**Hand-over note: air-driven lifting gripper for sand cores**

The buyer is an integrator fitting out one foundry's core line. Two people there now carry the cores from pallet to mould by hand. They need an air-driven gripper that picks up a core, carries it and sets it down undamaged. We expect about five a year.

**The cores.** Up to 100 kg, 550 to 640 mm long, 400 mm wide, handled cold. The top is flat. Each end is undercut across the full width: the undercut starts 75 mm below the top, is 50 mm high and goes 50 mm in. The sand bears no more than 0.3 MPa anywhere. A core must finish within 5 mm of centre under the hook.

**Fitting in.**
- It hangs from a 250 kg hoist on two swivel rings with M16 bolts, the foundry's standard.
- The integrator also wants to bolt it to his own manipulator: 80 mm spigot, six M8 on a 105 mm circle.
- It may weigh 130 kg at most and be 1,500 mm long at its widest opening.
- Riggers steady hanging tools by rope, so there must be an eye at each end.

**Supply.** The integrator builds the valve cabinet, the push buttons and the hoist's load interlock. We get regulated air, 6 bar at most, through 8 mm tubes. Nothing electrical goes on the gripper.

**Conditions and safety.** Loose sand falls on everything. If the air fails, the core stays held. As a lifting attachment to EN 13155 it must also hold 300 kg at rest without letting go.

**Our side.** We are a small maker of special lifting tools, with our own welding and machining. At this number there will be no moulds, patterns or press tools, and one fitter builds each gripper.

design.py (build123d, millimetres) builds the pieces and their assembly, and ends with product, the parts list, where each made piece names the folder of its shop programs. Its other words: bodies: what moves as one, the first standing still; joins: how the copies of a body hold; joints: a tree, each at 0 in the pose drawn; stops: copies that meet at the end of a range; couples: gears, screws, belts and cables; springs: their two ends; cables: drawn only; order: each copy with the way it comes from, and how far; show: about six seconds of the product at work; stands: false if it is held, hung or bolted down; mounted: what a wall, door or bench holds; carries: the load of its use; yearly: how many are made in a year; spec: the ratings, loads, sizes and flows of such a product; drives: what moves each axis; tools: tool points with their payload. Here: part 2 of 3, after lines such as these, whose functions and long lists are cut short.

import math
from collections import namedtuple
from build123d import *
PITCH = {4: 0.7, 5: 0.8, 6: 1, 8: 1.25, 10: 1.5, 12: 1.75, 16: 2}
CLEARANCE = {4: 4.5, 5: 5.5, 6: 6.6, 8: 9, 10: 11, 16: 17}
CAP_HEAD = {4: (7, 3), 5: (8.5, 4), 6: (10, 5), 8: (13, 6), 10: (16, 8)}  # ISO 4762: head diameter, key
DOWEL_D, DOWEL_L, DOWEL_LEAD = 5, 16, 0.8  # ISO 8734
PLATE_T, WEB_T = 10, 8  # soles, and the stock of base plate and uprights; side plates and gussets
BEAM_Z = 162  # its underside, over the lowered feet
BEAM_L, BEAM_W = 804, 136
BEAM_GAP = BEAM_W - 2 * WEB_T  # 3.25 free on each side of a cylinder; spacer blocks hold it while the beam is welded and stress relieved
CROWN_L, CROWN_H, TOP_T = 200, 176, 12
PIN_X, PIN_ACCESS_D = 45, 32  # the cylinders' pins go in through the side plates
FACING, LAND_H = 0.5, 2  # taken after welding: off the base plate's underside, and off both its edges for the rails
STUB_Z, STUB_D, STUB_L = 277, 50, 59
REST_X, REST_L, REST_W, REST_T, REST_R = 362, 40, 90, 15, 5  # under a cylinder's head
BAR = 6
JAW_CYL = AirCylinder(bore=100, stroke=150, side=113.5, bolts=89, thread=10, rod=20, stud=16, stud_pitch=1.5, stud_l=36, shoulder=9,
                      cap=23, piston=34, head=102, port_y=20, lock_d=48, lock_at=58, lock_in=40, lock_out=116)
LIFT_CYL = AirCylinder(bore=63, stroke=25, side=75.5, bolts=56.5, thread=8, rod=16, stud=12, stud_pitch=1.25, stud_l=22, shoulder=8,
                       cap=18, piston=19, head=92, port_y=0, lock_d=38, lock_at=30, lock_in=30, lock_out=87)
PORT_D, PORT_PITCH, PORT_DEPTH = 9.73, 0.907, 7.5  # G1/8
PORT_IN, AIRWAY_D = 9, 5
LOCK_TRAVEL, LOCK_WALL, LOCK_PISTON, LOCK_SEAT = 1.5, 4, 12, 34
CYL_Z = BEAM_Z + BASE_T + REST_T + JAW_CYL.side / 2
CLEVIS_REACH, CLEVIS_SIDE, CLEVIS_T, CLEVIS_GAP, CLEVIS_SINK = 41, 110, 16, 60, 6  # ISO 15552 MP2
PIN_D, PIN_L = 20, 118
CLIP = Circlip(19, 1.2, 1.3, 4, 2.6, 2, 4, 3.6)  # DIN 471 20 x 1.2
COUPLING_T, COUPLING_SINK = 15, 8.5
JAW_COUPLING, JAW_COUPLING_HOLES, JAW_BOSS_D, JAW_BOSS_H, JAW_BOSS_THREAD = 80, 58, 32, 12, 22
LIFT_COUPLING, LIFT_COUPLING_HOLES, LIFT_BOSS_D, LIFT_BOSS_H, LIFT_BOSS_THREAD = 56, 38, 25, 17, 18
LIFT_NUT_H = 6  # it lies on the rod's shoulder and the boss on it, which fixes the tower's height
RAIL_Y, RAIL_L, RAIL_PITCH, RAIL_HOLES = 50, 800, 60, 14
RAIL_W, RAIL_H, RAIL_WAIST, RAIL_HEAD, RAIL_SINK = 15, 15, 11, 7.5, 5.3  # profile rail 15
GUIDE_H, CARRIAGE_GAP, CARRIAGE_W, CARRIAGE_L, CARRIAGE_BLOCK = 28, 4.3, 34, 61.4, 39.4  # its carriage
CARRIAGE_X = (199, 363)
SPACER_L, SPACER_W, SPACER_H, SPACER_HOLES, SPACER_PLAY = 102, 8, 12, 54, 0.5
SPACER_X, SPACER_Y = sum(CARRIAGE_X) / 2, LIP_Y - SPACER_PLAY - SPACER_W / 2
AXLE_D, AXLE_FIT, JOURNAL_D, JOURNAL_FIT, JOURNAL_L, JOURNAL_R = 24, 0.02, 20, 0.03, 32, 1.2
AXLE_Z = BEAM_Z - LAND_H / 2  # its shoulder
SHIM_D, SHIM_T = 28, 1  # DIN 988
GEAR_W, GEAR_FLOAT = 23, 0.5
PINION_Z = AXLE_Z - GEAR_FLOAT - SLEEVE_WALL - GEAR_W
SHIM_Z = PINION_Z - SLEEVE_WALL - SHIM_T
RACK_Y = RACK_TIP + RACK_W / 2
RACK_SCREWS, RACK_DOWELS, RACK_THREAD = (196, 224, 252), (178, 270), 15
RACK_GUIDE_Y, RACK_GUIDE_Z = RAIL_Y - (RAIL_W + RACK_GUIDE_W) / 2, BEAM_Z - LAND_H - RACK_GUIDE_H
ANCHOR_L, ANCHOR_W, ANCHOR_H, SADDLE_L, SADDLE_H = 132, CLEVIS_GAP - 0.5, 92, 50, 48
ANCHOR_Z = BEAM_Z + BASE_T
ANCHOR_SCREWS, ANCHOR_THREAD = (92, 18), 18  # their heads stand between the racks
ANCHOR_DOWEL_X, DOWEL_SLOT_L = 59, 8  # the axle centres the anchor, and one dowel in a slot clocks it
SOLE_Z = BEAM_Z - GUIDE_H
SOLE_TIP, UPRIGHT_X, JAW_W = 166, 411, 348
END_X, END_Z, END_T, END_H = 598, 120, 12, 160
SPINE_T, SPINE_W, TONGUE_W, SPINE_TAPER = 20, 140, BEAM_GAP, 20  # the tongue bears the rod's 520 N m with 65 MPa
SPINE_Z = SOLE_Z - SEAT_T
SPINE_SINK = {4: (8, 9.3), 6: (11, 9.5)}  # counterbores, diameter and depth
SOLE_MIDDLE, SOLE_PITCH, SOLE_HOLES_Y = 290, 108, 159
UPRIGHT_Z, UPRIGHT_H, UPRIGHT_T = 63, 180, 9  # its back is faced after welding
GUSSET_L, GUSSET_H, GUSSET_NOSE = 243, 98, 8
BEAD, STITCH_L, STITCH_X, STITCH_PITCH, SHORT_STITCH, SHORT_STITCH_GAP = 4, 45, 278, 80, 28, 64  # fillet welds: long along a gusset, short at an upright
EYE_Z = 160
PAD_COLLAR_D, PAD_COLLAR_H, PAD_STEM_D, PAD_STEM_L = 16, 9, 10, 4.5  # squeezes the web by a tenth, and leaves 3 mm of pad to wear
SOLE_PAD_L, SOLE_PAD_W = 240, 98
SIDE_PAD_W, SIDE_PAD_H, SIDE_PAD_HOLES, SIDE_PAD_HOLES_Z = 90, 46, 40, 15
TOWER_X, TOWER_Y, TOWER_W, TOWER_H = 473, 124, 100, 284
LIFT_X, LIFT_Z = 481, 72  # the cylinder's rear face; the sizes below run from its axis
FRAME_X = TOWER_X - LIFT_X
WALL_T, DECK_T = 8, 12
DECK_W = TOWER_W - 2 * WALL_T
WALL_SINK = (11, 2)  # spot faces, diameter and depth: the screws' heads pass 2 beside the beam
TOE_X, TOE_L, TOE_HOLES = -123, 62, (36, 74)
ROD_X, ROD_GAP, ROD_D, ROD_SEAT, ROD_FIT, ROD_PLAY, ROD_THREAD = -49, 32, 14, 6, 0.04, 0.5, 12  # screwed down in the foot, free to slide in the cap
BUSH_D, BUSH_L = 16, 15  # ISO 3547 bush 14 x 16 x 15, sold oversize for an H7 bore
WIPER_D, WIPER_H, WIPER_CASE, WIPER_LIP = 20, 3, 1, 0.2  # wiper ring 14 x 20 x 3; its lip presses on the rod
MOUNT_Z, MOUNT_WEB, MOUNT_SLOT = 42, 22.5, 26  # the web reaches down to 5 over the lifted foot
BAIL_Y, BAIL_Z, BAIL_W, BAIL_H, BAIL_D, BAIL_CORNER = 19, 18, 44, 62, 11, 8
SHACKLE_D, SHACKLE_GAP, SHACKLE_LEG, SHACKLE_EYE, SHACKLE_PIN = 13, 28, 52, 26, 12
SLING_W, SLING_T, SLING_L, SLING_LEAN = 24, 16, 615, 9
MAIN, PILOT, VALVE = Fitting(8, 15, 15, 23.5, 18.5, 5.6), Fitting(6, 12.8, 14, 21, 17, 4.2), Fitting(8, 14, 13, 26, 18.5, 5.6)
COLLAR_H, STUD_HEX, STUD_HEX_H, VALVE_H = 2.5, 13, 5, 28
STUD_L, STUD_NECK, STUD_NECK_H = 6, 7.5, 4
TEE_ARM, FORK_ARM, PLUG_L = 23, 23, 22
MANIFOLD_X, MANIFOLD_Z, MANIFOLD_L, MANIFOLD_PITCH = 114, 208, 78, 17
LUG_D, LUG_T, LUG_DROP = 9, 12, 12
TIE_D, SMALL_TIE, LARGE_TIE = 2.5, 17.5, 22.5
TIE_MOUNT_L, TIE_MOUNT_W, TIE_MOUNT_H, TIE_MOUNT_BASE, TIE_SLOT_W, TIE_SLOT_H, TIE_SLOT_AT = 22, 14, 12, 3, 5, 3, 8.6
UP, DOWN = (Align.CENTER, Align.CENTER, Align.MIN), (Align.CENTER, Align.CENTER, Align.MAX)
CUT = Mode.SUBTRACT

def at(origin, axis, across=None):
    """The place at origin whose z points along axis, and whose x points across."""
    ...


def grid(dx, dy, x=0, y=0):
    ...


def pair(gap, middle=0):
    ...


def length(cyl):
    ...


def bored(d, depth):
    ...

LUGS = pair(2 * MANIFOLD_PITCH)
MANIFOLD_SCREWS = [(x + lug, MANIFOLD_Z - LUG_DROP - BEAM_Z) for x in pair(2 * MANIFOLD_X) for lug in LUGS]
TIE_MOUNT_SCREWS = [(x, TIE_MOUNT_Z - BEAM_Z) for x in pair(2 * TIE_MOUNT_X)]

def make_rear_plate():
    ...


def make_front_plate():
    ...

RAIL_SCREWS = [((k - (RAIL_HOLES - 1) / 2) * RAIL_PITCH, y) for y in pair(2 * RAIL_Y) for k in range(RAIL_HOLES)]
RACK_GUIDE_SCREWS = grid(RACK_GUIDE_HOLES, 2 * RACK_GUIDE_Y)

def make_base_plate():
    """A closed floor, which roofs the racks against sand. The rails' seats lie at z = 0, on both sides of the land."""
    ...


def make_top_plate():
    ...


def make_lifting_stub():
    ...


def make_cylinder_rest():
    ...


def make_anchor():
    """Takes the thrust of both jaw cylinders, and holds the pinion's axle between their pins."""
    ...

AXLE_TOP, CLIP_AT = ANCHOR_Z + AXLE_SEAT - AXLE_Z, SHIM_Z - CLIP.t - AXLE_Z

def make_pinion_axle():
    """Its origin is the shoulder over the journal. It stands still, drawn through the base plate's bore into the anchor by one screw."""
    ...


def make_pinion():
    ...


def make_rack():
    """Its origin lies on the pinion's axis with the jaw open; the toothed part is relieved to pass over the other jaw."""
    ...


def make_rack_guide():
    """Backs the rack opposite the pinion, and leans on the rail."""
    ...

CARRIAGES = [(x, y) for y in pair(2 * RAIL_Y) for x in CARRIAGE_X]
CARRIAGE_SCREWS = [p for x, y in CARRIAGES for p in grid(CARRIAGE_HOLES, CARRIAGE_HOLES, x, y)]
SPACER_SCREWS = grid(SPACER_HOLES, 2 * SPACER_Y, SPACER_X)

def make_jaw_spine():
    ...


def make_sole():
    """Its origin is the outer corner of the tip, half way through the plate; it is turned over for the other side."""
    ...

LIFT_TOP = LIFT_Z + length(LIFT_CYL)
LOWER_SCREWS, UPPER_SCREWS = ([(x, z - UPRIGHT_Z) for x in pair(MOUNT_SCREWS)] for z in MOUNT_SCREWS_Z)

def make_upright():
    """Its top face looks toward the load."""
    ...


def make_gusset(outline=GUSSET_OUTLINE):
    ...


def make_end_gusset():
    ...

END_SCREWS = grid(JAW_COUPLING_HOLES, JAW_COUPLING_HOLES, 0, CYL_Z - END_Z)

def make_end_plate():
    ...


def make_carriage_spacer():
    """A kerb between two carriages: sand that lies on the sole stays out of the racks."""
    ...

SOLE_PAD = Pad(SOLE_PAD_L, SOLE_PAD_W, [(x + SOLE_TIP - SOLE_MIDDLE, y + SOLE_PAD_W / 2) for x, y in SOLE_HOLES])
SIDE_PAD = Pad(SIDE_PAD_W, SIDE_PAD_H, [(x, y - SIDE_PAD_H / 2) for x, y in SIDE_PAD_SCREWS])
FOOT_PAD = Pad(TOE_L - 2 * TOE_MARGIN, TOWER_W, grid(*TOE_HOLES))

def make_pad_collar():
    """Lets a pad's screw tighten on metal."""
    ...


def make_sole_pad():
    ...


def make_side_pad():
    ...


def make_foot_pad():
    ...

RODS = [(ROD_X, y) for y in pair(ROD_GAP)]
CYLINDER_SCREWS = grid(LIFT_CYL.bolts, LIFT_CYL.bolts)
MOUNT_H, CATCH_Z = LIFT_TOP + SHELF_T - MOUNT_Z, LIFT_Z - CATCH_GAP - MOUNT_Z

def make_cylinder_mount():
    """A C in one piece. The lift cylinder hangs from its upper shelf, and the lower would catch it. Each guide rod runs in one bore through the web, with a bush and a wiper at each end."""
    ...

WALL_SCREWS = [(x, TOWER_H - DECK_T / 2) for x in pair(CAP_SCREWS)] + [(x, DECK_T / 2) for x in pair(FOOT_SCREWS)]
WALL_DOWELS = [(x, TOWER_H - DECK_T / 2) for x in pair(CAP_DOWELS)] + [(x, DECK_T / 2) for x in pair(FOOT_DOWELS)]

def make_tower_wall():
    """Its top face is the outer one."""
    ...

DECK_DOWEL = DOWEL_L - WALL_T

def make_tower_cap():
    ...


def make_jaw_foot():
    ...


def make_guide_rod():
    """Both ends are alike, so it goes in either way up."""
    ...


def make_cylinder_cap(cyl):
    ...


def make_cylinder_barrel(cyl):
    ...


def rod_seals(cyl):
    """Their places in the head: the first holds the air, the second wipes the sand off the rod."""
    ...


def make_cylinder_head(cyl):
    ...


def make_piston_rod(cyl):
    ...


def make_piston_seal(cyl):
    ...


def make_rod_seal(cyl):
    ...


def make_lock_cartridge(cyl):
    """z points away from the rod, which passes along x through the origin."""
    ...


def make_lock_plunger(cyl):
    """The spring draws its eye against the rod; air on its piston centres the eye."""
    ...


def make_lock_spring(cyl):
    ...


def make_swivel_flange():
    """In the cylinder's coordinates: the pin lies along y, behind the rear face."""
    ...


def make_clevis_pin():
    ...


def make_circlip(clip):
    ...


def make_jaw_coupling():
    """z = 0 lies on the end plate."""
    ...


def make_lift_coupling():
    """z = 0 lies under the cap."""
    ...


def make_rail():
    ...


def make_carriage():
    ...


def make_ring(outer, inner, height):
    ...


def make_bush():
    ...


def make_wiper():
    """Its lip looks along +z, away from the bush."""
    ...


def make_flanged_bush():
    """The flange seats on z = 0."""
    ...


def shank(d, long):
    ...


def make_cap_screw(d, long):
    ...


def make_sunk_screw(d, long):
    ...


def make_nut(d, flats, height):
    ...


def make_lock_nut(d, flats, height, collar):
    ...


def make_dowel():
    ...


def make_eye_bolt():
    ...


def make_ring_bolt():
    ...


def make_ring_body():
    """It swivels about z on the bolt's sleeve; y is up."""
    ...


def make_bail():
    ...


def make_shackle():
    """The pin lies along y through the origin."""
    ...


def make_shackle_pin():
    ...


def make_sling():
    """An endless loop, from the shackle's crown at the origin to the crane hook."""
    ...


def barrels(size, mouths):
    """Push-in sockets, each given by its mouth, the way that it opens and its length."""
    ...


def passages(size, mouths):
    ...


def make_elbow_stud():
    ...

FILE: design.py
def make_elbow_body(size):
    mouth = [((size.reach, 0, size.height), (1, 0, 0), size.reach)]
    with BuildPart() as body:
        with Locations((0, 0, STUD_HEX_H)):
            Cylinder(size.body / 2 + 0.3, size.height + size.body / 2 + 1 - STUD_HEX_H, align=UP)
        fillet(body.faces().sort_by(Axis.Z)[-1].edges(), size.body / 4)
        barrels(size, mouth)
        passages(size, mouth)
        Cylinder(STUD_NECK / 2, STUD_HEX_H + STUD_NECK_H, align=UP, mode=CUT)
        Cylinder(AIRWAY_D / 2, size.height + size.orifice / 2 + 1, align=UP, mode=CUT)
    return body.part


def make_valve_stud():
    with BuildPart() as stud:
        shank(PORT_D, STUD_L)
        Cylinder(PORT_D / 2, VALVE.height + VALVE.body / 2, align=UP)
        for z, flats, height in ((0, STUD_HEX, STUD_HEX_H), (VALVE.height + VALVE.body / 2 + 1, STUD_HEX - 2, 2)):
            with BuildSketch(Plane.XY.offset(z)):
                RegularPolygon(flats / 2, 6, major_radius=False)
            extrude(amount=height)
        Cylinder(3.5, VALVE_H, align=UP)  # the needle's knob
        with Locations((0, 0, VALVE.height + AIRWAY_D / 2 + 1)):
            bored(AIRWAY_D, VALVE_H)
        with Locations(at((PORT_D, 0, VALVE.height), (1, 0, 0))):
            bored(AIRWAY_D - 1, PORT_D)
    return stud.part


def make_valve_body():
    mouth = [((VALVE.reach, 0, VALVE.height), (1, 0, 0), VALVE.reach)]
    with BuildPart() as body:
        with Locations((0, 0, VALVE.height)):
            Cylinder(VALVE.body / 2 + 1, VALVE.body + 2)
        barrels(VALVE, mouth)
        passages(VALVE, mouth)
        Cylinder(PORT_D / 2, VALVE_H, align=UP, mode=CUT)
    return body.part


def make_tee():
    mouths = [((TEE_ARM, 0, 0), (1, 0, 0), TEE_ARM), ((-TEE_ARM, 0, 0), (-1, 0, 0), TEE_ARM), ((0, -TEE_ARM, 0), (0, -1, 0), TEE_ARM)]
    with BuildPart() as tee:
        Box(MAIN.body + 0.5, MAIN.body + 0.5, MAIN.body + 0.5)
        barrels(MAIN, mouths)
        passages(MAIN, mouths)
    return tee.part


def make_fork():
    """A Y piece: air comes in from -x, and leaves toward +x."""
    mouths = [((-FORK_ARM, 0, 0), (-1, 0, 0), FORK_ARM)] + [((FORK_ARM, y, 0), (1, 0, 0), FORK_ARM) for y in pair(MAIN.body + 0.5)]
    with BuildPart() as fork:
        with BuildSketch(Plane.YZ):
            SlotOverall(2 * MAIN.body + 1, MAIN.body + 0.5)
        extrude(amount=5, both=True)
        barrels(MAIN, mouths)
        passages(MAIN, mouths)
        Box(AIRWAY_D, MAIN.body + MAIN.tube, AIRWAY_D + 1, mode=CUT)
    return fork.part


def make_distributor():
    ends = [((side * MANIFOLD_L / 2, 0, 0), (side, 0, 0), MANIFOLD_L / 2) for side in (-1, 1)]
    branches = [((k * MANIFOLD_PITCH, 0, PILOT.reach), (0, 0, 1), PILOT.reach) for k in (-1, 0, 1)]
    with BuildPart() as distributor:
        barrels(MAIN, ends)
        barrels(PILOT, branches)
        with BuildSketch(Plane.XZ.offset(-MAIN.body / 2)):
            with Locations(*[(x, -LUG_DROP) for x in LUGS]):
                Circle(LUG_D / 2)
                Rectangle(LUG_D, LUG_DROP - 2, align=(Align.CENTER, Align.MIN))
                Circle(CLEARANCE[4] / 2, mode=CUT)
        extrude(amount=LUG_T)
        passages(MAIN, ends)
        passages(PILOT, branches)
    return distributor.part


def make_blanking_plug():
    with BuildPart() as plug:
        Cylinder(MAIN.tube / 2 + 0.1, MAIN.insert, align=DOWN)
        Cylinder(MAIN.tube / 2 + 0.5, PLUG_L, align=UP)
        with Locations((0, 0, PLUG_L)):
            Cylinder(MAIN.tube / 2 + 1.5, 3, align=DOWN)
    return plug.part


def make_tie_mount():
    """A saddle: the tie passes along x, over the screw's head."""
    with BuildPart() as mount:
        with BuildSketch():
            RectangleRounded(TIE_MOUNT_L, TIE_MOUNT_W, TIE_MOUNT_BASE)
        extrude(amount=TIE_MOUNT_H)
        with Locations((0, 0, TIE_SLOT_AT)):
            Box(TIE_MOUNT_L, TIE_SLOT_W, TIE_SLOT_H, mode=CUT)
        with Locations((0, 0, TIE_MOUNT_H)):
            bored(CLEARANCE[4], TIE_MOUNT_H)
            bored(CAP_HEAD[4][0] + 1, TIE_MOUNT_H - TIE_MOUNT_BASE)
    return mount.part


# ================================================================ Where the copies stand: the left half is the right half turned about z
X, Y, Z = Vector(1, 0, 0), Vector(0, 1, 0), Vector(0, 0, 1)
HALVES = [Location(), Rot(0, 0, 180)]  # right, left
LANES = (-1, 1)


def each(frames, places):
    return [frame * place for frame in frames for place in places]


def on_plane(points, z, way):
    return [at((x, y, z), way) for x, y in points]


def point(place, *local):
    return (place * Pos(*local)).position


def heading(place, local):
    return point(place, *local) - place.position


FRONT_PLATE, REAR_PLATE = each(HALVES, [at((0, -BEAM_GAP / 2, BEAM_Z), -Y, X)])
STUBS = each(HALVES, [at((0, -BEAM_W / 2, STUB_Z), -Y, X)])
RINGS = each(STUBS, [Pos(0, 0, STUB_L)])
BAILS = each(HALVES, [Pos(0, -BEAM_W / 2 - STUB_L - BAIL_Y, STUB_Z + BAIL_Z) * Rot(-SLING_LEAN, 0, 0) * Rot(0, 0, 180)])
SHACKLES = each(BAILS, [Pos(0, 0, BAIL_H - (BAIL_D + SHACKLE_PIN) / 2)])
SLINGS = each(SHACKLES, [Pos(0, 0, SHACKLE_LEG + (SHACKLE_GAP + SHACKLE_D) / 2)])
RAILS = [at((0, y, BEAM_Z), -Z, X) for y in pair(2 * RAIL_Y)]
PINS = each(HALVES, [at((PIN_X, 0, CYL_Z), Y, X)])
JAW_CYLINDERS = each(HALVES, [at((PIN_X + CLEVIS_REACH, 0, CYL_Z), X, Z)])
JAW_COUPLINGS = each(HALVES, [at((END_X, 0, CYL_Z), X, Y)])
END_PLATES = each(HALVES, [at((END_X, 0, END_Z), X, Y)])
SOLES = each(HALVES, [at((SOLE_TIP, lane * JAW_W / 2, SOLE_Z - PLATE_T / 2), lane * Z, X) for lane in LANES])
UPRIGHTS = each(HALVES, [at((UPRIGHT_X + UPRIGHT_T, lane * TOWER_Y, UPRIGHT_Z), -X, -Y) for lane in LANES])
TOWERS = each(HALVES, [Pos(LIFT_X, lane * TOWER_Y, 0) for lane in LANES])
LIFT_CYLINDERS = each(TOWERS, [Pos(0, 0, LIFT_Z)])
MOUNTS = each(TOWERS, [Pos(0, 0, MOUNT_Z)])
WIPERS = each(MOUNTS, on_plane(RODS, WIPER_H, -Z) + on_plane(RODS, MOUNT_H - WIPER_H, Z))
CAPS = each(TOWERS, [Pos(0, 0, TOWER_H - DECK_T)])
WALLS = each(TOWERS, [at((FRAME_X, lane * DECK_W / 2, 0), lane * Y, -lane * X) for lane in LANES])
SOLE_PADS = each(HALVES, [at((SOLE_MIDDLE, lane * (JAW_W - SOLE_PAD_W) / 2, SOLE_Z - PLATE_T), -Z, -lane * X) for lane in LANES])
SIDE_PADS = each(UPRIGHTS, [Pos(0, SIDE_PAD_H / 2, UPRIGHT_T)])
FOOT_PADS = each(TOWERS, [Pos(TOE_X + TOE_L / 2, 0, DECK_T)])


def locks(cylinders, cyl):
    return each(cylinders, [at((0, 0, length(cyl) - cyl.lock_at), X, Z)])


def seal_places(cylinders, cyl):
    return each(cylinders, [Pos(0, 0, length(cyl) - cyl.head + z) for z in rod_seals(cyl)])


def pad_holes(frames, pad):
    return each(frames, [Pos(x, y, 0) for x, y in pad.holes])


SOLE_COLLARS, SIDE_COLLARS, FOOT_COLLARS = pad_holes(SOLE_PADS, SOLE_PAD), pad_holes(SIDE_PADS, SIDE_PAD), pad_holes(FOOT_PADS, FOOT_PAD)
JAW_LOCKS, LIFT_LOCKS = locks(JAW_CYLINDERS, JAW_CYL), locks(LIFT_CYLINDERS, LIFT_CYL)

# ---------------------------------------------------------------- Fittings: x is the way that the tube leaves
SIDES = (1, -1)  # right, left
LOOP_ANGLE, FRONT_ANGLE, LOCK_ANGLE, VALVE_RISE, ELBOW_RISE = 23, 25, 35, 50, 60
TEE_WHITE, TEE_RED, TEE_BLUE = (0, -78, MANIFOLD_Z), (0, -106, 191), (0, -108, 174)
FORK_RED, FORK_BLUE = (0, -168, 228), (0, -178, 246)
BRANCH, BRANCH_WAY, BRANCH_GAP = (320, -56, 386), (12, 2, 2), 19


def level(origin, way):
    """The place at origin whose x points that way, and whose y is level."""
    way = way.normalized()
    return at(origin, (Z - way * way.Z).normalized(), way)


def mirrored(side, p):
    return Vector(side * p[0], p[1], p[2])


def flat(angle, side):
    """A level direction, turned from along the beam toward the front."""
    return Vector(side * math.cos(math.radians(angle)), -math.sin(math.radians(angle)), 0)


def inward(tower, rise):
    return Vector(0, -math.copysign(math.cos(math.radians(rise)), tower.position.Y), math.sin(math.radians(rise)))


def ports(cyl):
    return (cyl.side / 2, cyl.port_y, cyl.cap / 2), (cyl.side / 2, -cyl.port_y, length(cyl) - cyl.head + PORT_IN)


JAW_ELBOWS = [at(point(cylinder, *spot), Z, way) for cylinder, side in zip(JAW_CYLINDERS, SIDES)
              for spot, way in zip(ports(JAW_CYL), (flat(-side * LOOP_ANGLE, side), flat(FRONT_ANGLE, -side)))]
LOCK_ELBOWS = [at(point(lock, 0, 0, JAW_CYL.lock_out), Z, flat(LOCK_ANGLE, -side)) for lock, side in zip(JAW_LOCKS, SIDES)]
LOCK_ELBOWS += [at(point(lock, 0, 0, LIFT_CYL.lock_out), heading(lock, Z), inward(lock, ELBOW_RISE)) for lock in LIFT_LOCKS]
VALVES = [at(point(cylinder, *spot), heading(cylinder, X), inward(cylinder, VALVE_RISE)) for cylinder in LIFT_CYLINDERS for spot in ports(LIFT_CYL)]
TEES = [Pos(*p) for p in (TEE_WHITE, TEE_RED, TEE_BLUE)]
FORKS = [at(p, Z, Y) for p in (FORK_RED, FORK_BLUE)]
FORKS += [level(mirrored(side, BRANCH), mirrored(side, BRANCH_WAY)) * Pos(0, 0, z) for side in SIDES for z in pair(BRANCH_GAP)]
DISTRIBUTORS = [Pos(side * MANIFOLD_X, -(BEAM_W + MAIN.body) / 2, MANIFOLD_Z) for side in SIDES]
TIE_MOUNTS = [FRONT_PLATE * at((x, y, WEB_T), Z, Y) for x, y in TIE_MOUNT_SCREWS]
PLUGS = [at(point(place, side * MANIFOLD_L / 2, 0, 0), side * X) for place, side in zip(DISTRIBUTORS, SIDES)]

# ---------------------------------------------------------------- Tubes: a run is a list of places and directions; a lane is a tube's offset in it
SUPPLY_RUN = [((0, -276, 214), (0, -1, -0.1)), ((6, -370, 205), (0.15, -1, 0)), ((45, -482, 200), (0.6, -1, 0)),
              ((154, -602, 200), (1, -0.7, 0)), ((300, -655, 200), (1, -0.08, 0)), ((449, -629, 200), (1, 0.35, 0)),
              ((577, -568, 200), (1, 0.52, 0)), ((676, -524, 200), (1, 0.3, 0)), ((775, -510, 200), (1, 0, 0))]
JAW_RUN = [((62, -102, 276), (1, 0.4, 0.5)), ((136, -88, 306), (1, 0.15, 0.45))]
LIFT_RUN = [((188, -94, 326), (1, 0.3, 0.9)), ((250, -74, 367), (1, 0.3, 0.4))]
DROP_RUN = ((566, 86, 266), (0.15, 0, -1))
RED_LOOPS = ([((193, -54, 311), (1, 2.6, -0.2)), ((187, -18, 304), (-1, 1.2, -0.3))], [((175, -65, 311), (1, 1.3, -0.2)), ((180, -34, 305), (-1, 2.8, -0.8))])  # right, left
FIVE_LANES = {"blue": (-4, 5.6), "white": (4.1, 5.5), "red": (6.6, -2.2), "blue 2": (0, -6.9), "red 2": (-6.6, -2.1)}
LIFT_LANES = {"red": (-4.5, -4.2), "blue": (-4.5, 4.2), 0: (4.4, 0), 1: (2.7, 6.4), 2: (2.7, -6.4)}
JAW_LANES = {"red": (4.2, 0), "blue": (-4.2, 0)}
DROP_LANES = {"red": (-4.1, -2), "blue": (4.1, -2), "white": (0, 4)}
COLOURS = {"red": "#e0242c plastic", "blue": "#1e8fe0 plastic", "white": "#e4e6ea plastic"}
JAWS = ("right jaw", "left jaw")
FEET = ("right front foot", "right rear foot", "left rear foot", "left front foot")


def station(spot, side=1):
    """The frame at a place of a run: z along the tubes, x level."""
    origin, way = mirrored(side, spot[0]), mirrored(side, spot[1]).normalized()
    return at(origin, way, Z.cross(way).normalized())


def via(body, spot, lane=(0, 0), side=1):
    frame = station(spot, side)
    return [body, tuple(point(frame, side * lane[0], lane[1], 0)), tuple(heading(frame, Z))]


def socket(body, fitting, mouth, way, leaving=True, size=MAIN):
    """A tube's end, pushed home in a fitting."""
    out = heading(fitting, way)
    return [body, tuple(point(fitting, *mouth) - out * (size.insert - 1)), tuple(out if leaving else -out)]


def into(body, fitting, size):
    return socket(body, fitting, (size.reach, 0, size.height), X, False, size)


def outlet(fork, toward):
    """The mouth of a Y piece that lies further toward that direction."""
    y = max(pair(MAIN.body + 0.5), key=lambda y: heading(fork, (0, y, 0)).dot(toward))
    return socket("beam", fork, (FORK_ARM, y, 0), X)


def tube(size, colour, *through):
    return {"d": size.tube, "finish": COLOURS[colour.split()[0]], "through": list(through)}


def drop(tower):
    return ((DROP_RUN[0][0], math.copysign(DROP_RUN[0][1], tower.position.Y), DROP_RUN[0][2]), DROP_RUN[1])


def tubes():
    inlets = {"red": socket("beam", FORKS[0], (-FORK_ARM, 0, 0), -X), "blue": socket("beam", FORKS[1], (-FORK_ARM, 0, 0), -X)}
    inlets |= {colour: socket("beam", tee, (0, -TEE_ARM, 0), -Y) for colour, tee in zip(("white", "red 2", "blue 2"), TEES)}
    runs = [tube(MAIN, colour, inlets[colour], *[via("beam", spot, lane) for spot in SUPPLY_RUN]) for colour, lane in FIVE_LANES.items()]
    for k, side in enumerate(SIDES):
        arm = lambda tee: socket("beam", tee, (side * TEE_ARM, 0, 0), side * X)
        along = lambda run, lane: [via("beam", spot, lane, side) for spot in run]
        down = lambda t, colour: via(JAWS[k], drop(TOWERS[t]), DROP_LANES[colour], side)
        branch = lambda n: socket("beam", DISTRIBUTORS[k], (side * (1 - n) * MANIFOLD_PITCH, 0, PILOT.reach), Z, size=PILOT)
        runs.append(tube(MAIN, "red", outlet(FORKS[0], side * X), *along(JAW_RUN, JAW_LANES["red"]), *along(RED_LOOPS[k], (0, 0)), into("beam", JAW_ELBOWS[2 * k], MAIN)))
        runs.append(tube(MAIN, "blue", outlet(FORKS[1], side * X), *along(JAW_RUN, JAW_LANES["blue"]), into("beam", JAW_ELBOWS[2 * k + 1], MAIN)))
        runs.append(tube(MAIN, "white", arm(TEES[0]), socket("beam", DISTRIBUTORS[k], (-side * MANIFOLD_L / 2, 0, 0), -side * X, False)))
        runs.append(tube(PILOT, "white", branch(0), *along(LIFT_RUN, LIFT_LANES[0]), into("beam", LOCK_ELBOWS[k], PILOT)))
        for n, colour in enumerate(("red", "blue")):
            fork = FORKS[2 + 2 * k + n]
            runs.append(tube(MAIN, colour, arm(TEES[1 + n]), *along(LIFT_RUN, LIFT_LANES[colour]), socket("beam", fork, (-FORK_ARM, 0, 0), -X, False)))
            for t in (2 * k, 2 * k + 1):
                runs.append(tube(MAIN, colour, outlet(fork, Y * TOWERS[t].position.Y), down(t, colour), into(JAWS[k], VALVES[2 * t + 1 - n], VALVE)))
        for n, t in enumerate((2 * k, 2 * k + 1)):
            past = via("beam", (BRANCH, BRANCH_WAY), (MAIN.body + PILOT.tube, PILOT.tube * (0.6 - 1.2 * n)), side)
            runs.append(tube(PILOT, "white", branch(1 + n), *along(LIFT_RUN, LIFT_LANES[1 + n]), past, down(t, "white"), into(JAWS[k], LOCK_ELBOWS[2 + t], PILOT)))
    return runs


def hoop(body, frame, d):
    """The places of a closed ring about the frame's z."""
    return [[body, tuple(point(turned := frame * Rot(0, 0, a), d / 2, 0, 0)), tuple(heading(turned, Y))] for a in range(0, 361, 60)]


def ties():
    places = [("beam", station(spot), LARGE_TIE) for spot in SUPPLY_RUN[:-1]]
    places += [("beam", station(spot, side), bundle) for side in SIDES for spot, bundle in zip(LIFT_RUN + JAW_RUN[1:], (LARGE_TIE, LARGE_TIE, SMALL_TIE))]
    places += [(JAWS[t // 2], station(drop(tower), SIDES[t // 2]), SMALL_TIE) for t, tower in enumerate(TOWERS)]
    # Two more hold the supply's tees to the front plate, so that a pull on the bundle doesn't reach the branches
    clear = (MAIN.body + TIE_D) / 2
    round_tees = [(TEE_RED, Z, -Y), (TEE_RED, -Y, -Z), (TEE_BLUE, -Y, -Z), (TEE_BLUE, -Z, Y)]
    slot = lambda mount, end: ["beam", tuple(point(mount, end * TIE_MOUNT_L / 2, 0, TIE_SLOT_AT)), tuple(Z)]
    reliefs = [[slot(mount, 1), *[["beam", tuple(Vector(tee) + X * mount.position.X + out * clear), tuple(way)] for tee, out, way in round_tees], slot(mount, -1), slot(mount, 1)]
               for mount in TIE_MOUNTS]
    return [{"d": TIE_D, "finish": "black nylon", "through": through} for through in [hoop(body, frame, bundle + TIE_D) for body, frame, bundle in places] + reliefs]


def weld_beads():
    """The painted fillets that lie in view: stitches along gussets and uprights, and a ring round each stub."""
    x, z, flanks = UPRIGHT_X - LIFT_X - BEAD / 2, SOLE_Z + BEAD / 2, pair(WEB_T + BEAD)
    stitches = [(Vector(STITCH_X + k * STITCH_PITCH - LIFT_X, y, z), X, STITCH_L) for y in flanks for k in (-1, 0, 1)]
    stitches += [(Vector(x, y, SOLE_Z + GUSSET_H - SHORT_STITCH / 2), Z, SHORT_STITCH) for y in flanks]
    stitches += [(Vector(x, y, z), Y, SHORT_STITCH) for y in pair(SHORT_STITCH_GAP)]
    beads = [[[JAWS[t // 2], tuple(point(tower, *(middle + way * end))), tuple(heading(tower, way))] for end in pair(long)]
             for t, tower in enumerate(TOWERS) for middle, way, long in stitches]
    beads += [hoop("beam", stub * Pos(0, 0, BEAD / 2), STUB_D + BEAD) for stub in STUBS]
    return [{"d": BEAD, "finish": WHITE, "through": through} for through in beads]


def placed(piece, places):
    return [place * piece for place in places]


def stacked(piece, frames, z):
    return placed(piece, each(frames, [Pos(0, 0, z)]))


if __name__ == "__main__":
    m4x12, m4x20, m6x20, m8x25 = make_cap_screw(4, 12), make_cap_screw(4, 20), make_cap_screw(6, 20), make_cap_screw(8, 25)
    sunk_m6, sunk_m8, dowel, circlip = make_sunk_screw(6, 16), make_sunk_screw(8, 25), make_dowel(), make_circlip(CLIP)
    jaw_piston = JAW_CYL.cap + JAW_CYL.stroke
    assembly = Compound(children=[
        Pos(0, 0, BEAM_Z) * make_base_plate(),  # Base plate-1
        FRONT_PLATE * make_front_plate(),  # Front plate-1
        REAR_PLATE * make_rear_plate(),  # Rear plate-1
        Pos(0, 0, BEAM_Z + CROWN_H) * make_top_plate(),  # Top plate-1
        *placed(make_lifting_stub(), STUBS),  # Lifting stub
        *placed(make_cylinder_rest(), each(HALVES, [Pos(REST_X, 0, ANCHOR_Z)])),  # Cylinder rest
        Pos(0, 0, ANCHOR_Z) * make_anchor(),  # Anchor-1
        *placed(m8x25, on_plane(grid(*ANCHOR_SCREWS), BEAM_Z - LAND_H, -Z)),  # Anchor screw
        at((ANCHOR_DOWEL_X, 0, ANCHOR_Z + DOWEL_L / 2), -Z) * dowel,  # Anchor dowel-1
        Pos(0, 0, AXLE_Z) * make_pinion_axle(),  # Pinion axle-1
        Pos(0, 0, ANCHOR_Z + SADDLE_H) * m8x25,  # Axle screw-1
        Pos(0, 0, PINION_Z) * make_pinion(),  # Pinion-1
        *placed(make_flanged_bush(), [at((0, 0, PINION_Z), -Z), Pos(0, 0, PINION_Z + GEAR_W)]),  # Pinion bush
        Pos(0, 0, SHIM_Z) * make_ring(SHIM_D, JOURNAL_D, SHIM_T),  # Pinion shim-1
        Pos(0, 0, AXLE_Z + CLIP_AT) * circlip,  # Axle circlip-1
        *placed(make_rail(), RAILS),  # Profile rail
        *placed(m4x20, on_plane(RAIL_SCREWS, BEAM_Z - RAIL_H + RAIL_SINK, -Z)),  # Rail screw
        *placed(make_rack_guide(), each(HALVES, [Pos(0, RACK_GUIDE_Y, RACK_GUIDE_Z)])),  # Rack guide
        *placed(make_cap_screw(4, 30), on_plane(RACK_GUIDE_SCREWS, RACK_GUIDE_Z, -Z)),  # Rack guide screw
        *placed(make_carriage(), each(HALVES, [at((x, y, BEAM_Z), -Z, X) for x, y in CARRIAGES])),  # Rail carriage
        *placed(make_cylinder_cap(JAW_CYL), JAW_CYLINDERS),  # Jaw cylinder cap
        *stacked(make_cylinder_barrel(JAW_CYL), JAW_CYLINDERS, JAW_CYL.cap),  # Jaw cylinder barrel
        *stacked(make_cylinder_head(JAW_CYL), JAW_CYLINDERS, length(JAW_CYL) - JAW_CYL.head),  # Jaw cylinder head
        *stacked(make_piston_rod(JAW_CYL), JAW_CYLINDERS, jaw_piston),  # Jaw piston rod
        *stacked(make_piston_seal(JAW_CYL), JAW_CYLINDERS, jaw_piston + JAW_CYL.piston / 2),  # Jaw piston seal
        *placed(make_rod_seal(JAW_CYL), seal_places(JAW_CYLINDERS, JAW_CYL)),  # Jaw rod seal
        *placed(make_lock_cartridge(JAW_CYL), JAW_LOCKS),  # Jaw lock cartridge
        *placed(make_lock_plunger(JAW_CYL), JAW_LOCKS),  # Jaw lock plunger
        *stacked(make_lock_spring(JAW_CYL), JAW_LOCKS, LOCK_SEAT),  # Jaw lock spring
        *placed(make_swivel_flange(), JAW_CYLINDERS),  # Swivel flange
        *placed(make_cap_screw(10, 25), each(JAW_CYLINDERS, on_plane(grid(JAW_CYL.bolts, JAW_CYL.bolts), CLEVIS_SINK - CLEVIS_T, -Z))),  # Flange screw
        *placed(make_clevis_pin(), PINS),  # Clevis pin
        *placed(circlip, each(PINS, [at((0, 0, side * (CLEVIS_SIDE / 2 + 0.1)), side * Z) for side in SIDES])),  # Pin circlip
        *placed(make_jaw_coupling(), JAW_COUPLINGS),  # Jaw coupling
        *stacked(make_nut(16, 24, 8), JAW_COUPLINGS, -COUPLING_T - JAW_BOSS_H - 8),  # Jaw rod nut
        *stacked(make_jaw_spine(), HALVES, SPINE_Z),  # Jaw spine
        *placed(make_sole(), SOLES),  # Sole
        *placed(make_upright(), UPRIGHTS),  # Upright
        *placed(make_gusset(), each(HALVES, [at((UPRIGHT_X, lane * TOWER_Y, SOLE_Z), Y, -X) for lane in LANES])),  # Gusset
        *placed(make_end_plate(), END_PLATES),  # End plate
        *placed(make_end_gusset(), each(HALVES, [at((END_X, lane * (TONGUE_W + WEB_T) / 2, END_Z), Y, -X) for lane in LANES])),  # End gusset
        *stacked(make_rack(), HALVES, SOLE_Z),  # Rack
        *placed(m6x20, each(HALVES, on_plane([(x, RACK_Y) for x in RACK_SCREWS], SPINE_Z + SPINE_SINK[6][1], -Z))),  # Rack screw
        *placed(dowel, each(HALVES, [Pos(x, RACK_Y, SOLE_Z - DOWEL_L / 2) for x in RACK_DOWELS])),  # Rack dowel
        *placed(make_carriage_spacer(), each(HALVES, [Pos(SPACER_X, lane * SPACER_Y, SOLE_Z) for lane in LANES])),  # Carriage spacer
        *placed(m4x20, each(HALVES, on_plane(SPACER_SCREWS, SOLE_Z + SPACER_H, Z))),  # Spacer screw
        *placed(m4x12, each(HALVES, on_plane(CARRIAGE_SCREWS, SPINE_Z + SPINE_SINK[4][1], -Z))),  # Carriage screw
        *placed(make_cap_screw(8, 30), each(END_PLATES, on_plane(END_SCREWS, COUPLING_SINK - COUPLING_T, -Z))),  # Coupling bolt
        *placed(make_ring(16, 8.4, 1.6), each(END_PLATES, on_plane(END_SCREWS, END_T, Z))),  # Coupling washer
        *placed(make_lock_nut(8, 13, 6.8, 2.4), each(END_PLATES, on_plane(END_SCREWS, END_T + 1.6, Z))),  # Coupling nut
        *placed(make_eye_bolt(), each(END_PLATES, [Pos(0, EYE_Z - END_Z, END_T)])),  # Eye bolt
        *placed(make_nut(16, 24, 14.8), each(END_PLATES, [at((0, EYE_Z - END_Z, 0), -Z)])),  # Eye nut
        *placed(make_cylinder_cap(LIFT_CYL), LIFT_CYLINDERS),  # Lift cylinder cap
        *stacked(make_cylinder_barrel(LIFT_CYL), LIFT_CYLINDERS, LIFT_CYL.cap),  # Lift cylinder barrel
        *stacked(make_cylinder_head(LIFT_CYL), LIFT_CYLINDERS, length(LIFT_CYL) - LIFT_CYL.head),  # Lift cylinder head
        *stacked(make_piston_rod(LIFT_CYL), LIFT_CYLINDERS, LIFT_CYL.cap),  # Lift piston rod
        *stacked(make_piston_seal(LIFT_CYL), LIFT_CYLINDERS, LIFT_CYL.cap + LIFT_CYL.piston / 2),  # Lift piston seal
        *placed(make_rod_seal(LIFT_CYL), seal_places(LIFT_CYLINDERS, LIFT_CYL)),  # Lift rod seal
        *placed(make_lock_cartridge(LIFT_CYL), LIFT_LOCKS),  # Lift lock cartridge
        *placed(make_lock_plunger(LIFT_CYL), LIFT_LOCKS),  # Lift lock plunger
        *stacked(make_lock_spring(LIFT_CYL), LIFT_LOCKS, LOCK_SEAT),  # Lift lock spring
        *placed(make_cylinder_mount(), MOUNTS),  # Cylinder mount
        *stacked(make_bush(), WIPERS, -BUSH_L),  # Guide bush
        *placed(make_wiper(), WIPERS),  # Guide wiper
        *placed(m8x25, each(MOUNTS, on_plane(CYLINDER_SCREWS, MOUNT_H, Z))),  # Cylinder screw
        *placed(m8x25, each(UPRIGHTS, on_plane(UPPER_SCREWS, UPRIGHT_T, Z))),  # Upper mount screw
        *placed(sunk_m8, each(UPRIGHTS, on_plane(LOWER_SCREWS, UPRIGHT_T, Z))),  # Lower mount screw
        *placed(make_lift_coupling(), CAPS),  # Lift coupling
        *stacked(make_nut(12, 18, LIFT_NUT_H), TOWERS, LIFT_TOP + LIFT_CYL.shoulder),  # Lift rod nut
        *placed(make_guide_rod(), each(TOWERS, on_plane(RODS, DECK_T - ROD_SEAT, Z))),  # Guide rod
        *placed(make_tower_cap(), CAPS),  # Tower cap
        *placed(m6x20, each(CAPS, on_plane(grid(LIFT_COUPLING_HOLES, LIFT_COUPLING_HOLES), DECK_T, Z))),  # Cap screw
        *placed(make_jaw_foot(), TOWERS),  # Jaw foot
        *placed(sunk_m6, each(TOWERS, on_plane(RODS, 0, -Z))),  # Rod screw
        *placed(make_tower_wall(), WALLS),  # Tower wall
        *placed(dowel, each(WALLS, on_plane(WALL_DOWELS, -DECK_DOWEL, Z))),  # Wall dowel

        *placed(make_cap_screw(6, 16), each(WALLS, on_plane(WALL_SCREWS, WALL_T - WALL_SINK[1], Z))),  # Wall screw
        *placed(make_sole_pad(), SOLE_PADS),  # Sole pad
        *placed(make_side_pad(), SIDE_PADS),  # Side pad
        *placed(make_foot_pad(), FOOT_PADS),  # Foot pad
        *placed(make_pad_collar(), SOLE_COLLARS + SIDE_COLLARS + FOOT_COLLARS),  # Pad collar
        *stacked(sunk_m6, SOLE_COLLARS, PAD_COLLAR_H),  # Sole pad screw
        *stacked(sunk_m6, SIDE_COLLARS, PAD_COLLAR_H),  # Side pad screw
        *stacked(make_sunk_screw(6, 20), FOOT_COLLARS, PAD_COLLAR_H),  # Foot pad screw
        *placed(make_ring_bolt(), RINGS),  # Hoist ring bolt
        *placed(make_ring_body(), RINGS),  # Hoist ring body
        *placed(make_bail(), BAILS),  # Hoist ring bail
        *placed(make_shackle(), SHACKLES),  # Shackle bow
        *placed(make_shackle_pin(), SHACKLES),  # Shackle pin
        *placed(make_sling(), SLINGS),  # Round sling
        *placed(make_elbow_stud(), JAW_ELBOWS),  # Port elbow stud
        *placed(make_elbow_body(MAIN), JAW_ELBOWS),  # Port elbow body
        *placed(make_elbow_stud(), LOCK_ELBOWS),  # Lock elbow stud
        *placed(make_elbow_body(PILOT), LOCK_ELBOWS),  # Lock elbow body
        *placed(make_valve_stud(), VALVES),  # Flow valve stud
        *placed(make_valve_body(), VALVES),  # Flow valve body
        *placed(make_tee(), TEES),  # Tube tee
        *placed(make_fork(), FORKS),  # Tube Y piece
        *placed(make_distributor(), DISTRIBUTORS),  # Tube distributor
        *placed(m4x20, each([FRONT_PLATE], on_plane(MANIFOLD_SCREWS, WEB_T + LUG_T, Z))),  # Distributor screw
        *placed(make_blanking_plug(), PLUGS),  # Blanking plug
        *placed(make_tie_mount(), TIE_MOUNTS),  # Tie mount
        *stacked(m4x12, TIE_MOUNTS, TIE_MOUNT_BASE),  # Tie mount screw
    ])


# ================================================================ The product
WHITE, ANODISED, AMBER, PINK = "#ecebe2 paint", "black anodised", "#7d6a24 plastic", "#f2679f paint"
STEEL, TEMPERED, ALUMINIUM = "structural steel S355", "alloy steel 42CrMo4", "aluminium 6061-T6"  # 42CrMo4 as sold, about 30 HRC
CYLINDER_PARTS = ("cylinder cap", "cylinder barrel", "cylinder head", "piston rod", "piston seal", "lock cartridge", "lock plunger", "lock spring")


def made(material, finish, *names):
    return {name: {"folder": name.lower().replace(" ", "_"), "material": material, "finish": finish} for name in names}


def bought(name, material, finish, grams, threads=(), **more):
    return {"bought": name, "material": material, "finish": finish, "grams": grams, **({"threads": list(threads)} if threads else {}), **more}


def thread(d, pitch, start, way, long, male=False):
    return {"male": male, "d": d, "pitch": pitch, "from": tuple(start), "to": tuple(Vector(start) + way * long)}


def cylinder_pieces(kind, cyl, holds, grams):
    name = f"compact air cylinder {cyl.bore} x {cyl.stroke} with spring-applied rod lock {holds} N, outside thread M{cyl.stud} x {cyl.stud_pitch}, {cyl.stud_l} long, 10 bar"
    bolts = lambda z, way, long: [thread(cyl.thread, PITCH[cyl.thread], (x, y, z), way, long) for x, y in grid(cyl.bolts, cyl.bolts)]
    air = lambda start, way: thread(PORT_D, PORT_PITCH, start, way, PORT_DEPTH)
    parts = {
        "cylinder cap": ("aluminium", "aluminium", bolts(0, Z, 2 * cyl.thread - 2) + [air(ports(cyl)[0], -X)]),
        "cylinder barrel": ("aluminium", "aluminium", []),
        "cylinder head": ("aluminium", "aluminium", bolts(cyl.head, -Z, 2 * cyl.thread) + [air((cyl.side / 2, -cyl.port_y, PORT_IN), -X)]),
        "piston rod": ("stainless steel", "chrome", [thread(cyl.stud, cyl.stud_pitch, (0, 0, length(cyl) - cyl.cap + cyl.shoulder), Z, cyl.stud_l, True)]),
        "piston seal": ("polyurethane", "blue rubber", []),
        "lock cartridge": ("aluminium", "aluminium", [air((0, 0, cyl.lock_out), -Z)]),
        "lock plunger": ("brass", "brass", []),
        "lock spring": ("spring steel", "blackened steel", []),
        "rod seal": ("polyurethane", "blue rubber", []),
    }
    return {f"{kind} {part}": bought(name, material, finish, mass, threads) for (part, (material, finish, threads)), mass in zip(parts.items(), grams)}


def fitting_pieces(kind, name, grams):
    return {f"{kind} stud": bought(name, "brass", "nickel", grams[0], [thread(PORT_D, PORT_PITCH, (0, 0, 0), -Z, STUD_L, True)]),
            f"{kind} body": bought(name, "pbt", "black plastic", grams[1])}


def copies(name, count, block=0):
    """The names of count copies in a row: the first such block, or a later one."""
    return [f"{name}-{block * count + k + 1}" for k in range(count)]


def one(name, k):
    return f"{name}-{k + 1}"


def several(k, **counts):
    return [copy for name, count in counts.items() for copy in copies(name.replace("_", " "), count, k)]


def put(names, way=None, travel=40, **more):
    return {"put": names if isinstance(names, list) else [names], **({"from": tuple(way), "travel": travel} if way is not None else {}), **more}


def collars(holes, t):
    """The copies under the t-th pad of one kind."""
    rows = [SOLE_COLLARS, SIDE_COLLARS, FOOT_COLLARS]
    before, count = sum(map(len, rows[:rows.index(holes)])), len(holes) // len(TOWERS)
    return [one("Pad collar", before + t * count + n) for n in range(count)]


def unit(kind, k):
    return [one(f"{kind} {part}", k) for part in CYLINDER_PARTS] + copies(f"{kind} rod seal", 2, k)


def fitting(kind, k):
    return [one(f"{kind} stud", k), one(f"{kind} body", k)]


SIDE_PLATES = ("Front plate-1", "Rear plate-1")
LOCKS = [f"{name} lock" for name in JAWS + FEET]
LOCK_UNITS = [("Jaw", k, JAW_CYL, place, "beam") for k, place in enumerate(JAW_LOCKS)] + [("Lift", t, LIFT_CYL, place, JAWS[t // 2]) for t, place in enumerate(LIFT_LOCKS)]


def bodies():
    found = {"slings": several(0, Round_sling=2, Shackle_bow=2, Shackle_pin=2, Hoist_ring_bail=2, Hoist_ring_body=2)}
    found["beam"] = several(
        0, Base_plate=1, Front_plate=1, Rear_plate=1, Top_plate=1, Lifting_stub=2, Hoist_ring_bolt=2, Cylinder_rest=2,
        Anchor=1, Anchor_screw=4, Anchor_dowel=1, Pinion_axle=1, Axle_screw=1, Pinion_shim=1, Axle_circlip=1,
        Profile_rail=2, Rail_screw=len(RAIL_SCREWS), Rack_guide=2, Rack_guide_screw=4,
        Jaw_cylinder_cap=2, Jaw_cylinder_barrel=2, Jaw_cylinder_head=2, Jaw_rod_seal=4, Jaw_lock_cartridge=2, Jaw_lock_spring=2,
        Swivel_flange=2, Flange_screw=8, Clevis_pin=2, Pin_circlip=4,
        Port_elbow_stud=4, Port_elbow_body=4, Lock_elbow_stud=2, Lock_elbow_body=2,
        Tube_tee=3, Tube_Y_piece=6, Tube_distributor=2, Distributor_screw=4, Blanking_plug=2, Tie_mount=2, Tie_mount_screw=2)
    found["pinion"] = several(0, Pinion=1, Pinion_bush=2)
    for k, jaw in enumerate(JAWS):
        found[jaw] = several(k + 1, Lock_elbow_stud=2, Lock_elbow_body=2) + several(
            k, Jaw_spine=1, Sole=2, Upright=2, Gusset=2, End_plate=1, End_gusset=2, Eye_bolt=1, Eye_nut=1,
            Rack=1, Rack_screw=3, Rack_dowel=2, Carriage_spacer=2, Spacer_screw=4, Rail_carriage=4, Carriage_screw=16,
            Jaw_piston_rod=1, Jaw_piston_seal=1, Jaw_coupling=1, Jaw_rod_nut=1, Coupling_bolt=4, Coupling_washer=4, Coupling_nut=4,
            Lift_cylinder_cap=2, Lift_cylinder_barrel=2, Lift_cylinder_head=2, Lift_rod_seal=4, Lift_lock_cartridge=2, Lift_lock_spring=2,
            Cylinder_mount=2, Guide_bush=8, Guide_wiper=8, Cylinder_screw=8, Upper_mount_screw=4, Lower_mount_screw=4,
            Sole_pad=2, Sole_pad_screw=12, Side_pad=2, Side_pad_screw=4, Flow_valve_stud=4, Flow_valve_body=4)
        found[jaw] += [copy for t in (2 * k, 2 * k + 1) for copy in collars(SOLE_COLLARS, t) + collars(SIDE_COLLARS, t)]
    for t, foot in enumerate(FEET):
        found[foot] = collars(FOOT_COLLARS, t) + several(
            t, Jaw_foot=1, Tower_cap=1, Tower_wall=2, Wall_dowel=8, Wall_screw=8, Cap_screw=4, Guide_rod=2, Rod_screw=2,
            Lift_coupling=1, Lift_rod_nut=1, Lift_piston_rod=1, Lift_piston_seal=1, Foot_pad=1, Foot_pad_screw=4)
    return found | {name: [one(f"{kind} lock plunger", k)] for name, (kind, k, *_) in zip(LOCKS, LOCK_UNITS)}


def joins():
    # MAG welds: fillets, stitched along the gussets, and between sole and spine a seam from both sides, which the seat's milling dresses flush
    found = [[side, other, "weld"] for side in SIDE_PLATES for other in ("Base plate-1", "Top plate-1")]
    found += [["Anchor dowel-1", "Anchor-1", "press"]]
    found += [[copy, "Pinion-1", "press"] for copy in copies("Pinion bush", 2)]
    found += [[*fitting(kind, k), "press"] for kind, places in (("Port elbow", JAW_ELBOWS), ("Lock elbow", LOCK_ELBOWS)) for k in range(len(places))]
    found += [[one("Blanking plug", k), one("Tube distributor", k), "press"] for k in range(2)]
    for k in range(2):
        spine = one("Jaw spine", k)
        found += [[one("Lifting stub", k), SIDE_PLATES[k], "weld"], [one("Cylinder rest", k), "Base plate-1", "glue"], [one("End plate", k), spine, "weld"]]
        found += [[copy, spine, "press"] for copy in copies("Rack dowel", 2, k)]
    for t in range(4):
        spine, end = one("Jaw spine", t // 2), one("End plate", t // 2)
        sole, upright, gusset, rib = (one(name, t) for name in ("Sole", "Upright", "Gusset", "End gusset"))
        found += [[a, b, "weld"] for a, b in ((sole, spine), (upright, sole), (gusset, sole), (gusset, upright), (rib, end), (rib, spine))]
        found += [[copy, one("Tower cap" if n % 4 < 2 else "Jaw foot", t), "press"] for n, copy in enumerate(copies("Wall dowel", 8, t))]
    return found + [[one(name, n), one("Cylinder mount", n // 4), "press"] for name in ("Guide bush", "Guide wiper") for n in range(len(WIPERS))]


def slide(name, on, where, way, travel, after=()):
    locks = {"after": {lock: LOCK_TRAVEL for lock in after}} if after else {}
    return {"name": name, "type": "slide", "on": on, "moves": name, "at": tuple(where), "axis": tuple(way), "range": [0, travel], **locks}


def joints():
    found = [{"name": "swing", "type": "hinge", "on": "slings", "moves": "beam", "at": (0, 0, STUB_Z), "axis": tuple(Y), "slack": True},
             {"name": "pinion", "type": "hinge", "on": "beam", "moves": "pinion", "at": (0, 0, PINION_Z), "axis": tuple(Z)}]
    found += [slide(jaw, "beam", (side * SPACER_X, 0, BEAM_Z), (-side, 0, 0), JAW_CYL.stroke, LOCKS[:2]) for jaw, side in zip(JAWS, SIDES)]
    found += [slide(foot, JAWS[t // 2], point(TOWERS[t], ROD_X, 0, (LIFT_Z + LIFT_TOP) / 2), Z, LIFT_CYL.stroke, [LOCKS[2 + t]]) for t, foot in enumerate(FEET)]
    return found + [slide(name, on, place.position, heading(place, -Z), LOCK_TRAVEL) for name, (*_, place, on) in zip(LOCKS, LOCK_UNITS)]


def stops():
    found = []
    for name, lock, (kind, k, cyl, *_) in zip(JAWS + FEET, LOCKS, LOCK_UNITS):
        cap, _, head, rod, _, cartridge, plunger, *_ = unit(kind, k)
        first, last = (head, cap) if kind == "Jaw" else (cap, head)
        found += [{"joint": name, "at": 0, "between": [rod, first]}, {"joint": name, "at": cyl.stroke, "between": [rod, last]},
                  {"joint": lock, "at": 0, "between": [plunger, rod]}, {"joint": lock, "at": LOCK_TRAVEL, "between": [plunger, cartridge]}]
    return found


def thrust(outer, inner=0):
    return round(BAR / 10 * math.pi / 4 * (outer**2 - inner**2), -1)


def drives():
    found = []
    for name, lock, (kind, k, cyl, *_) in zip(JAWS + FEET, LOCKS, LOCK_UNITS):
        _, barrel, _, rod, _, cartridge, plunger, *_ = unit(kind, k)
        release = thrust(cyl.lock_d - 2 * LOCK_WALL)
        found += [{"joint": name, "by": [barrel, rod], "rated": thrust(cyl.bore, cyl.rod), "peak": thrust(cyl.bore), "speed": 100 if kind == "Jaw" else 60, "brake": True},
                  {"joint": lock, "by": [cartridge, plunger], "rated": release, "peak": release, "speed": 20}]
    return found


def tower_steps(t):
    out, across = heading(TOWERS[t], X), heading(TOWERS[t], Y)
    steps = [put(one("Cylinder mount", t))]
    for n, way in enumerate((-Z, Z)):
        steps += [put(copies("Guide bush", 2, 2 * t + n), way), put(copies("Guide wiper", 2, 2 * t + n), way)]
    steps += [{"group": f"{FEET[t]} cylinder", "steps": [put(unit("Lift", t)), put(one("Lift rod nut", t), Z)]}, put(f"@{FEET[t]} cylinder", out, TOWER_W)]
    steps += [put(copies("Cylinder screw", 4, t), Z), put(one("Lift coupling", t), Z), put(one("Tower cap", t), Z), put(copies("Cap screw", 4, t), Z)]
    steps += [put(copies("Guide rod", 2, t), -Z, TOWER_H), put(one("Jaw foot", t), -Z), put(copies("Rod screw", 2, t), -Z)]
    for n, lane in enumerate(LANES):
        steps += [put(copies(name, count, 2 * t + n), across * lane) for name, count in (("Tower wall", 1), ("Wall dowel", 4), ("Wall screw", 4))]
    steps += [put(one("Foot pad", t), Z), put(collars(FOOT_COLLARS, t), Z), put(copies("Foot pad screw", 4, t), Z)]
    return steps + [put(fitting("Flow valve", 2 * t + n), out, 60) for n in range(2)] + [put(fitting("Lock elbow", 2 + t), out)]


def cylinder_steps(k, out):
    return [put(unit("Jaw", k)), put(one("Swivel flange", k), -out), put(copies("Flange screw", 4, k), -out, 70),
            put(one("Jaw rod nut", k), out), put(one("Jaw coupling", k), out),
            put(fitting("Port elbow", 2 * k), Z), put(fitting("Port elbow", 2 * k + 1), Z), put(fitting("Lock elbow", k), Z)]


def jaw_steps(k, out, across):
    steps = [put(one("Jaw spine", k)), put(one("End plate", k), out)]
    for t, lane in enumerate(LANES, 2 * k):
        steps += [put(one("End gusset", t), across * lane), put(one("Sole", t), across * lane), put(one("Upright", t), out), put(one("Gusset", t), Z, UPRIGHT_H)]
    return steps + [put(copies("Rack dowel", 2, k), Z), put(one("Rack", k), Z), put(copies("Rack screw", 3, k), -Z),
                    put(copies("Carriage spacer", 2, k), Z), put(copies("Spacer screw", 4, k), Z), put(one("Eye bolt", k), out), put(one("Eye nut", k), -out)]


def order():
    # The beam, with the pinion and the rails
    steps = [put("Base plate-1"), put("Front plate-1", -Y), put("Rear plate-1", Y), put("Lifting stub-1", -Y), put("Lifting stub-2", Y), put("Top plate-1", Z),
             put("Anchor-1", X, BEAM_L / 2 + ANCHOR_L), put("Pinion axle-1", -Z, 90), put("Anchor dowel-1", -Z), put(copies("Anchor screw", 4), -Z),
             put("Axle screw-1", Z, CROWN_H), put(copies("Cylinder rest", 2), Z, CROWN_H),
             {"group": "pinion", "steps": [put("Pinion-1"), put("Pinion bush-1", -Z), put("Pinion bush-2", Z)]}, put("@pinion", -Z), put("Pinion shim-1", -Z), put("Axle circlip-1", -Z),
             put("Profile rail-1", -Y), put("Profile rail-2", Y), put(copies("Rail screw", len(RAIL_SCREWS)), -Z), put(copies("Rack guide", 2), -Z), put(copies("Rack guide screw", 4), -Z)]
    # Each half: cylinder, jaw, towers and pads. The racks are meshed with both jaws open, and each jaw is pushed with its lip against its carriages.
    # The couplings are turned on their rods until both pistons bottom together as the jaws open, and locked by their nuts
    for k, side in enumerate(SIDES):
        out, across = X * side, Y * side
        steps += [put(copies("Rail carriage", 4, k)[n::2], out, BEAM_L / 2 + CARRIAGE_L - x) for n, x in enumerate(CARRIAGE_X)]
        steps += [{"group": f"{JAWS[k]} cylinder", "steps": cylinder_steps(k, out)}, put(f"@{JAWS[k]} cylinder", out, BEAM_L / 2),
                  put(one("Clevis pin", k), across, BEAM_W), put(one("Pin circlip", 2 * k), across), put(one("Pin circlip", 2 * k + 1), -across),
                  {"group": JAWS[k], "steps": jaw_steps(k, out, across)}, put(f"@{JAWS[k]}", -Z, UPRIGHT_H), put(copies("Carriage screw", 16, k), -Z),
                  put(copies("Coupling bolt", 4, k), -out), put(copies("Coupling washer", 4, k), out), put(copies("Coupling nut", 4, k), out)]
        for t in (2 * k, 2 * k + 1):
            steps += [put(one("Sole pad", t), -Z, SOLE_Z), put(collars(SOLE_COLLARS, t), -Z, SOLE_Z), put(copies("Sole pad screw", 6, t), -Z, SOLE_Z),
                      {"group": f"tower {t + 1}", "steps": tower_steps(t)}, put(f"@tower {t + 1}", out, 2 * TOWER_W),
                      put(copies("Lower mount screw", 2, t), -out), put(copies("Upper mount screw", 2, t), path=[tuple(-out * 40), tuple(Z * TOWER_H)]),
                      put(one("Side pad", t), -out), put(collars(SIDE_COLLARS, t), -out), put(copies("Side pad screw", 2, t), -out)]
    # Air fittings and lifting tackle. The tees and Y pieces hang in their tubes, which are pushed home and tied last
    steps += [put(copies("Tube distributor", 2), -Y), put(copies("Distributor screw", 4), -Y), put("Blanking plug-1", X), put("Blanking plug-2", -X),
              put(copies("Tie mount", 2), -Y), put(copies("Tie mount screw", 2), -Y), put(copies("Tube tee", 3), -Y), put(copies("Tube Y piece", 6), -Y, 80)]
    for k, side in enumerate(SIDES):
        up, along = heading(SHACKLES[k], Z), heading(SHACKLES[k], Y)
        steps += [put(several(k, Hoist_ring_bolt=1, Hoist_ring_body=1, Hoist_ring_bail=1), -Y * side),
                  {"group": f"sling {k + 1}", "steps": [put(one("Round sling", k)), put(one("Shackle bow", k), path=[tuple(up * SLING_L / 2), tuple(along * 70)])]},
                  put(f"@sling {k + 1}", up, 60), put(one("Shackle pin", k), along, 70)]
    return steps


def air(fitting, size, room, pose):
    return {"of": "air", "bar": BAR, "in": tuple(point(fitting, size.reach - COLLAR_H, 0, size.height)), "out": tuple(room), "open": pose, "bore": AIRWAY_D - 2}


def flows(joint, cyl, cylinder, lock, fittings, size, pilot, out):
    """From the tubes' sockets to the rooms that they fill: both sides of a piston, and its lock. With the joint at out, the rod is out."""
    return [air(fittings[0], size, point(cylinder, cyl.rod, 0, cyl.cap + cyl.stroke / 2), {joint: out}),
            air(fittings[1], size, point(cylinder, cyl.rod, 0, cyl.cap + cyl.piston + cyl.stroke / 2), {joint: cyl.stroke - out}),
            air(pilot, PILOT, point(lock, 0, 0, cyl.lock_out - PORT_DEPTH - 1), {f"{joint} lock": LOCK_TRAVEL})]


def moving(names, to, seconds):
    return {"move": {name: to for name in names}, "seconds": seconds}


RAIL_NAME = f"profile rail and carriage 15, standard, {RAIL_L} long, 11.4 kN"
RING_NAME, SHACKLE_NAME = "swivel hoist ring M16 with its bail hinged beside the bolt, 1.5 t", "dee shackle 12 mm with screw pin, 1 t"
CLIP_NAME, BUSH_METAL = "shaft circlip DIN 471 20 x 1.2, groove 19 x 1.3", "mild steel strip with sintered bronze and PTFE lining"
# Every screw in a tapped hole, and the eye bolts' nuts, go in with medium thread lock; the rods' thin nuts jam against the couplings.
STANDARD = {
    "ISO4762 M4x12": ["Carriage screw", "Tie mount screw"],
    "ISO4762 M4x20": ["Rail screw", "Spacer screw", "Distributor screw"],
    "ISO4762 M4x30": ["Rack guide screw"],
    "ISO4762 M6x16": ["Wall screw"],
    "ISO4762 M6x20": ["Rack screw", "Cap screw"],
    "ISO4762 M8x25": ["Anchor screw", "Axle screw", "Cylinder screw", "Upper mount screw"],
    "ISO4762 M8x30": ["Coupling bolt"],
    "ISO4762 M10x25": ["Flange screw"],
    "ISO10642 M6x16": ["Sole pad screw", "Side pad screw", "Rod screw"],
    "ISO10642 M6x20": ["Foot pad screw"],
    "ISO10642 M8x25": ["Lower mount screw"],
    "ISO7089 M8": ["Coupling washer"],
    "ISO7040 M8": ["Coupling nut"],
    "ISO4032 M16": ["Eye nut"],
    "ISO4035 M16x1.5": ["Jaw rod nut"],
    "ISO4035 M12x1.25": ["Lift rod nut"],
}
PAYLOAD = 100  # kg

product = {
    "name": "Pneumatic lifting gripper",
    "yearly": 5,
    "pieces": {
        **made(STEEL, WHITE, "Base plate", "Front plate", "Rear plate", "Lifting stub", "Jaw spine", "Sole", "Upright", "Gusset", "End plate", "End gusset"),
        **made(STEEL, "bare steel", "Top plate"),
        **made(ALUMINIUM, ANODISED, "Anchor", "Carriage spacer", "Tower wall", "Tower cap", "Jaw foot"),
        **made(ALUMINIUM, WHITE, "Cylinder mount"),
        **made(TEMPERED, "blackened steel", "Pinion", "Rack"),
        **made(TEMPERED, "ground steel", "Pinion axle"),
        **made("phosphor bronze", "bronze", "Rack guide"),
        **made("free-cutting steel 11SMnPb30", "blackened steel", "Pad collar"),
        **made("hardened shaft steel", "ground steel", "Guide rod"),
        **made("rubber NBR", "black rubber", "Cylinder rest"),
        **made("TPU", AMBER, "Sole pad", "Side pad", "Foot pad"),
        **{name: {"bought": size, "finish": "zinc steel"} for size, names in STANDARD.items() for name in names},
        **{name: bought("hardened dowel pin 5 m6 x 16, steel, ISO 8734", "hardened steel, 60 HRC", "ground steel", 2.47) for name in ("Anchor dowel", "Rack dowel", "Wall dowel")},
        **cylinder_pieces("Jaw", JAW_CYL, 5000, (700, 1500, 2200, 1300, 12, 280, 350, 60, 2)),
        **cylinder_pieces("Lift", LIFT_CYL, 2000, (240, 200, 900, 380, 7, 150, 170, 25, 1.5)),
        "Swivel flange": bought("swivel flange ISO 15552 MP2 for bore 100", "aluminium", ANODISED, 670),
        "Clevis pin": bought(f"clevis pin {PIN_D} x {PIN_L} with two circlip grooves, ISO 15552", "steel C45", "zinc steel", 288),
        **{name: bought(CLIP_NAME, "spring steel", "blackened spring steel", 1.3, flexible=True) for name in ("Pin circlip", "Axle circlip")},
        "Pinion bush": bought("flanged composite bush 20 x 23 x 11.5, flange 30", BUSH_METAL, "tin-plated steel", 12),
        "Pinion shim": bought("shim ring 20 x 28 x 1, steel, DIN 988", "steel", "ground steel", 2.4),
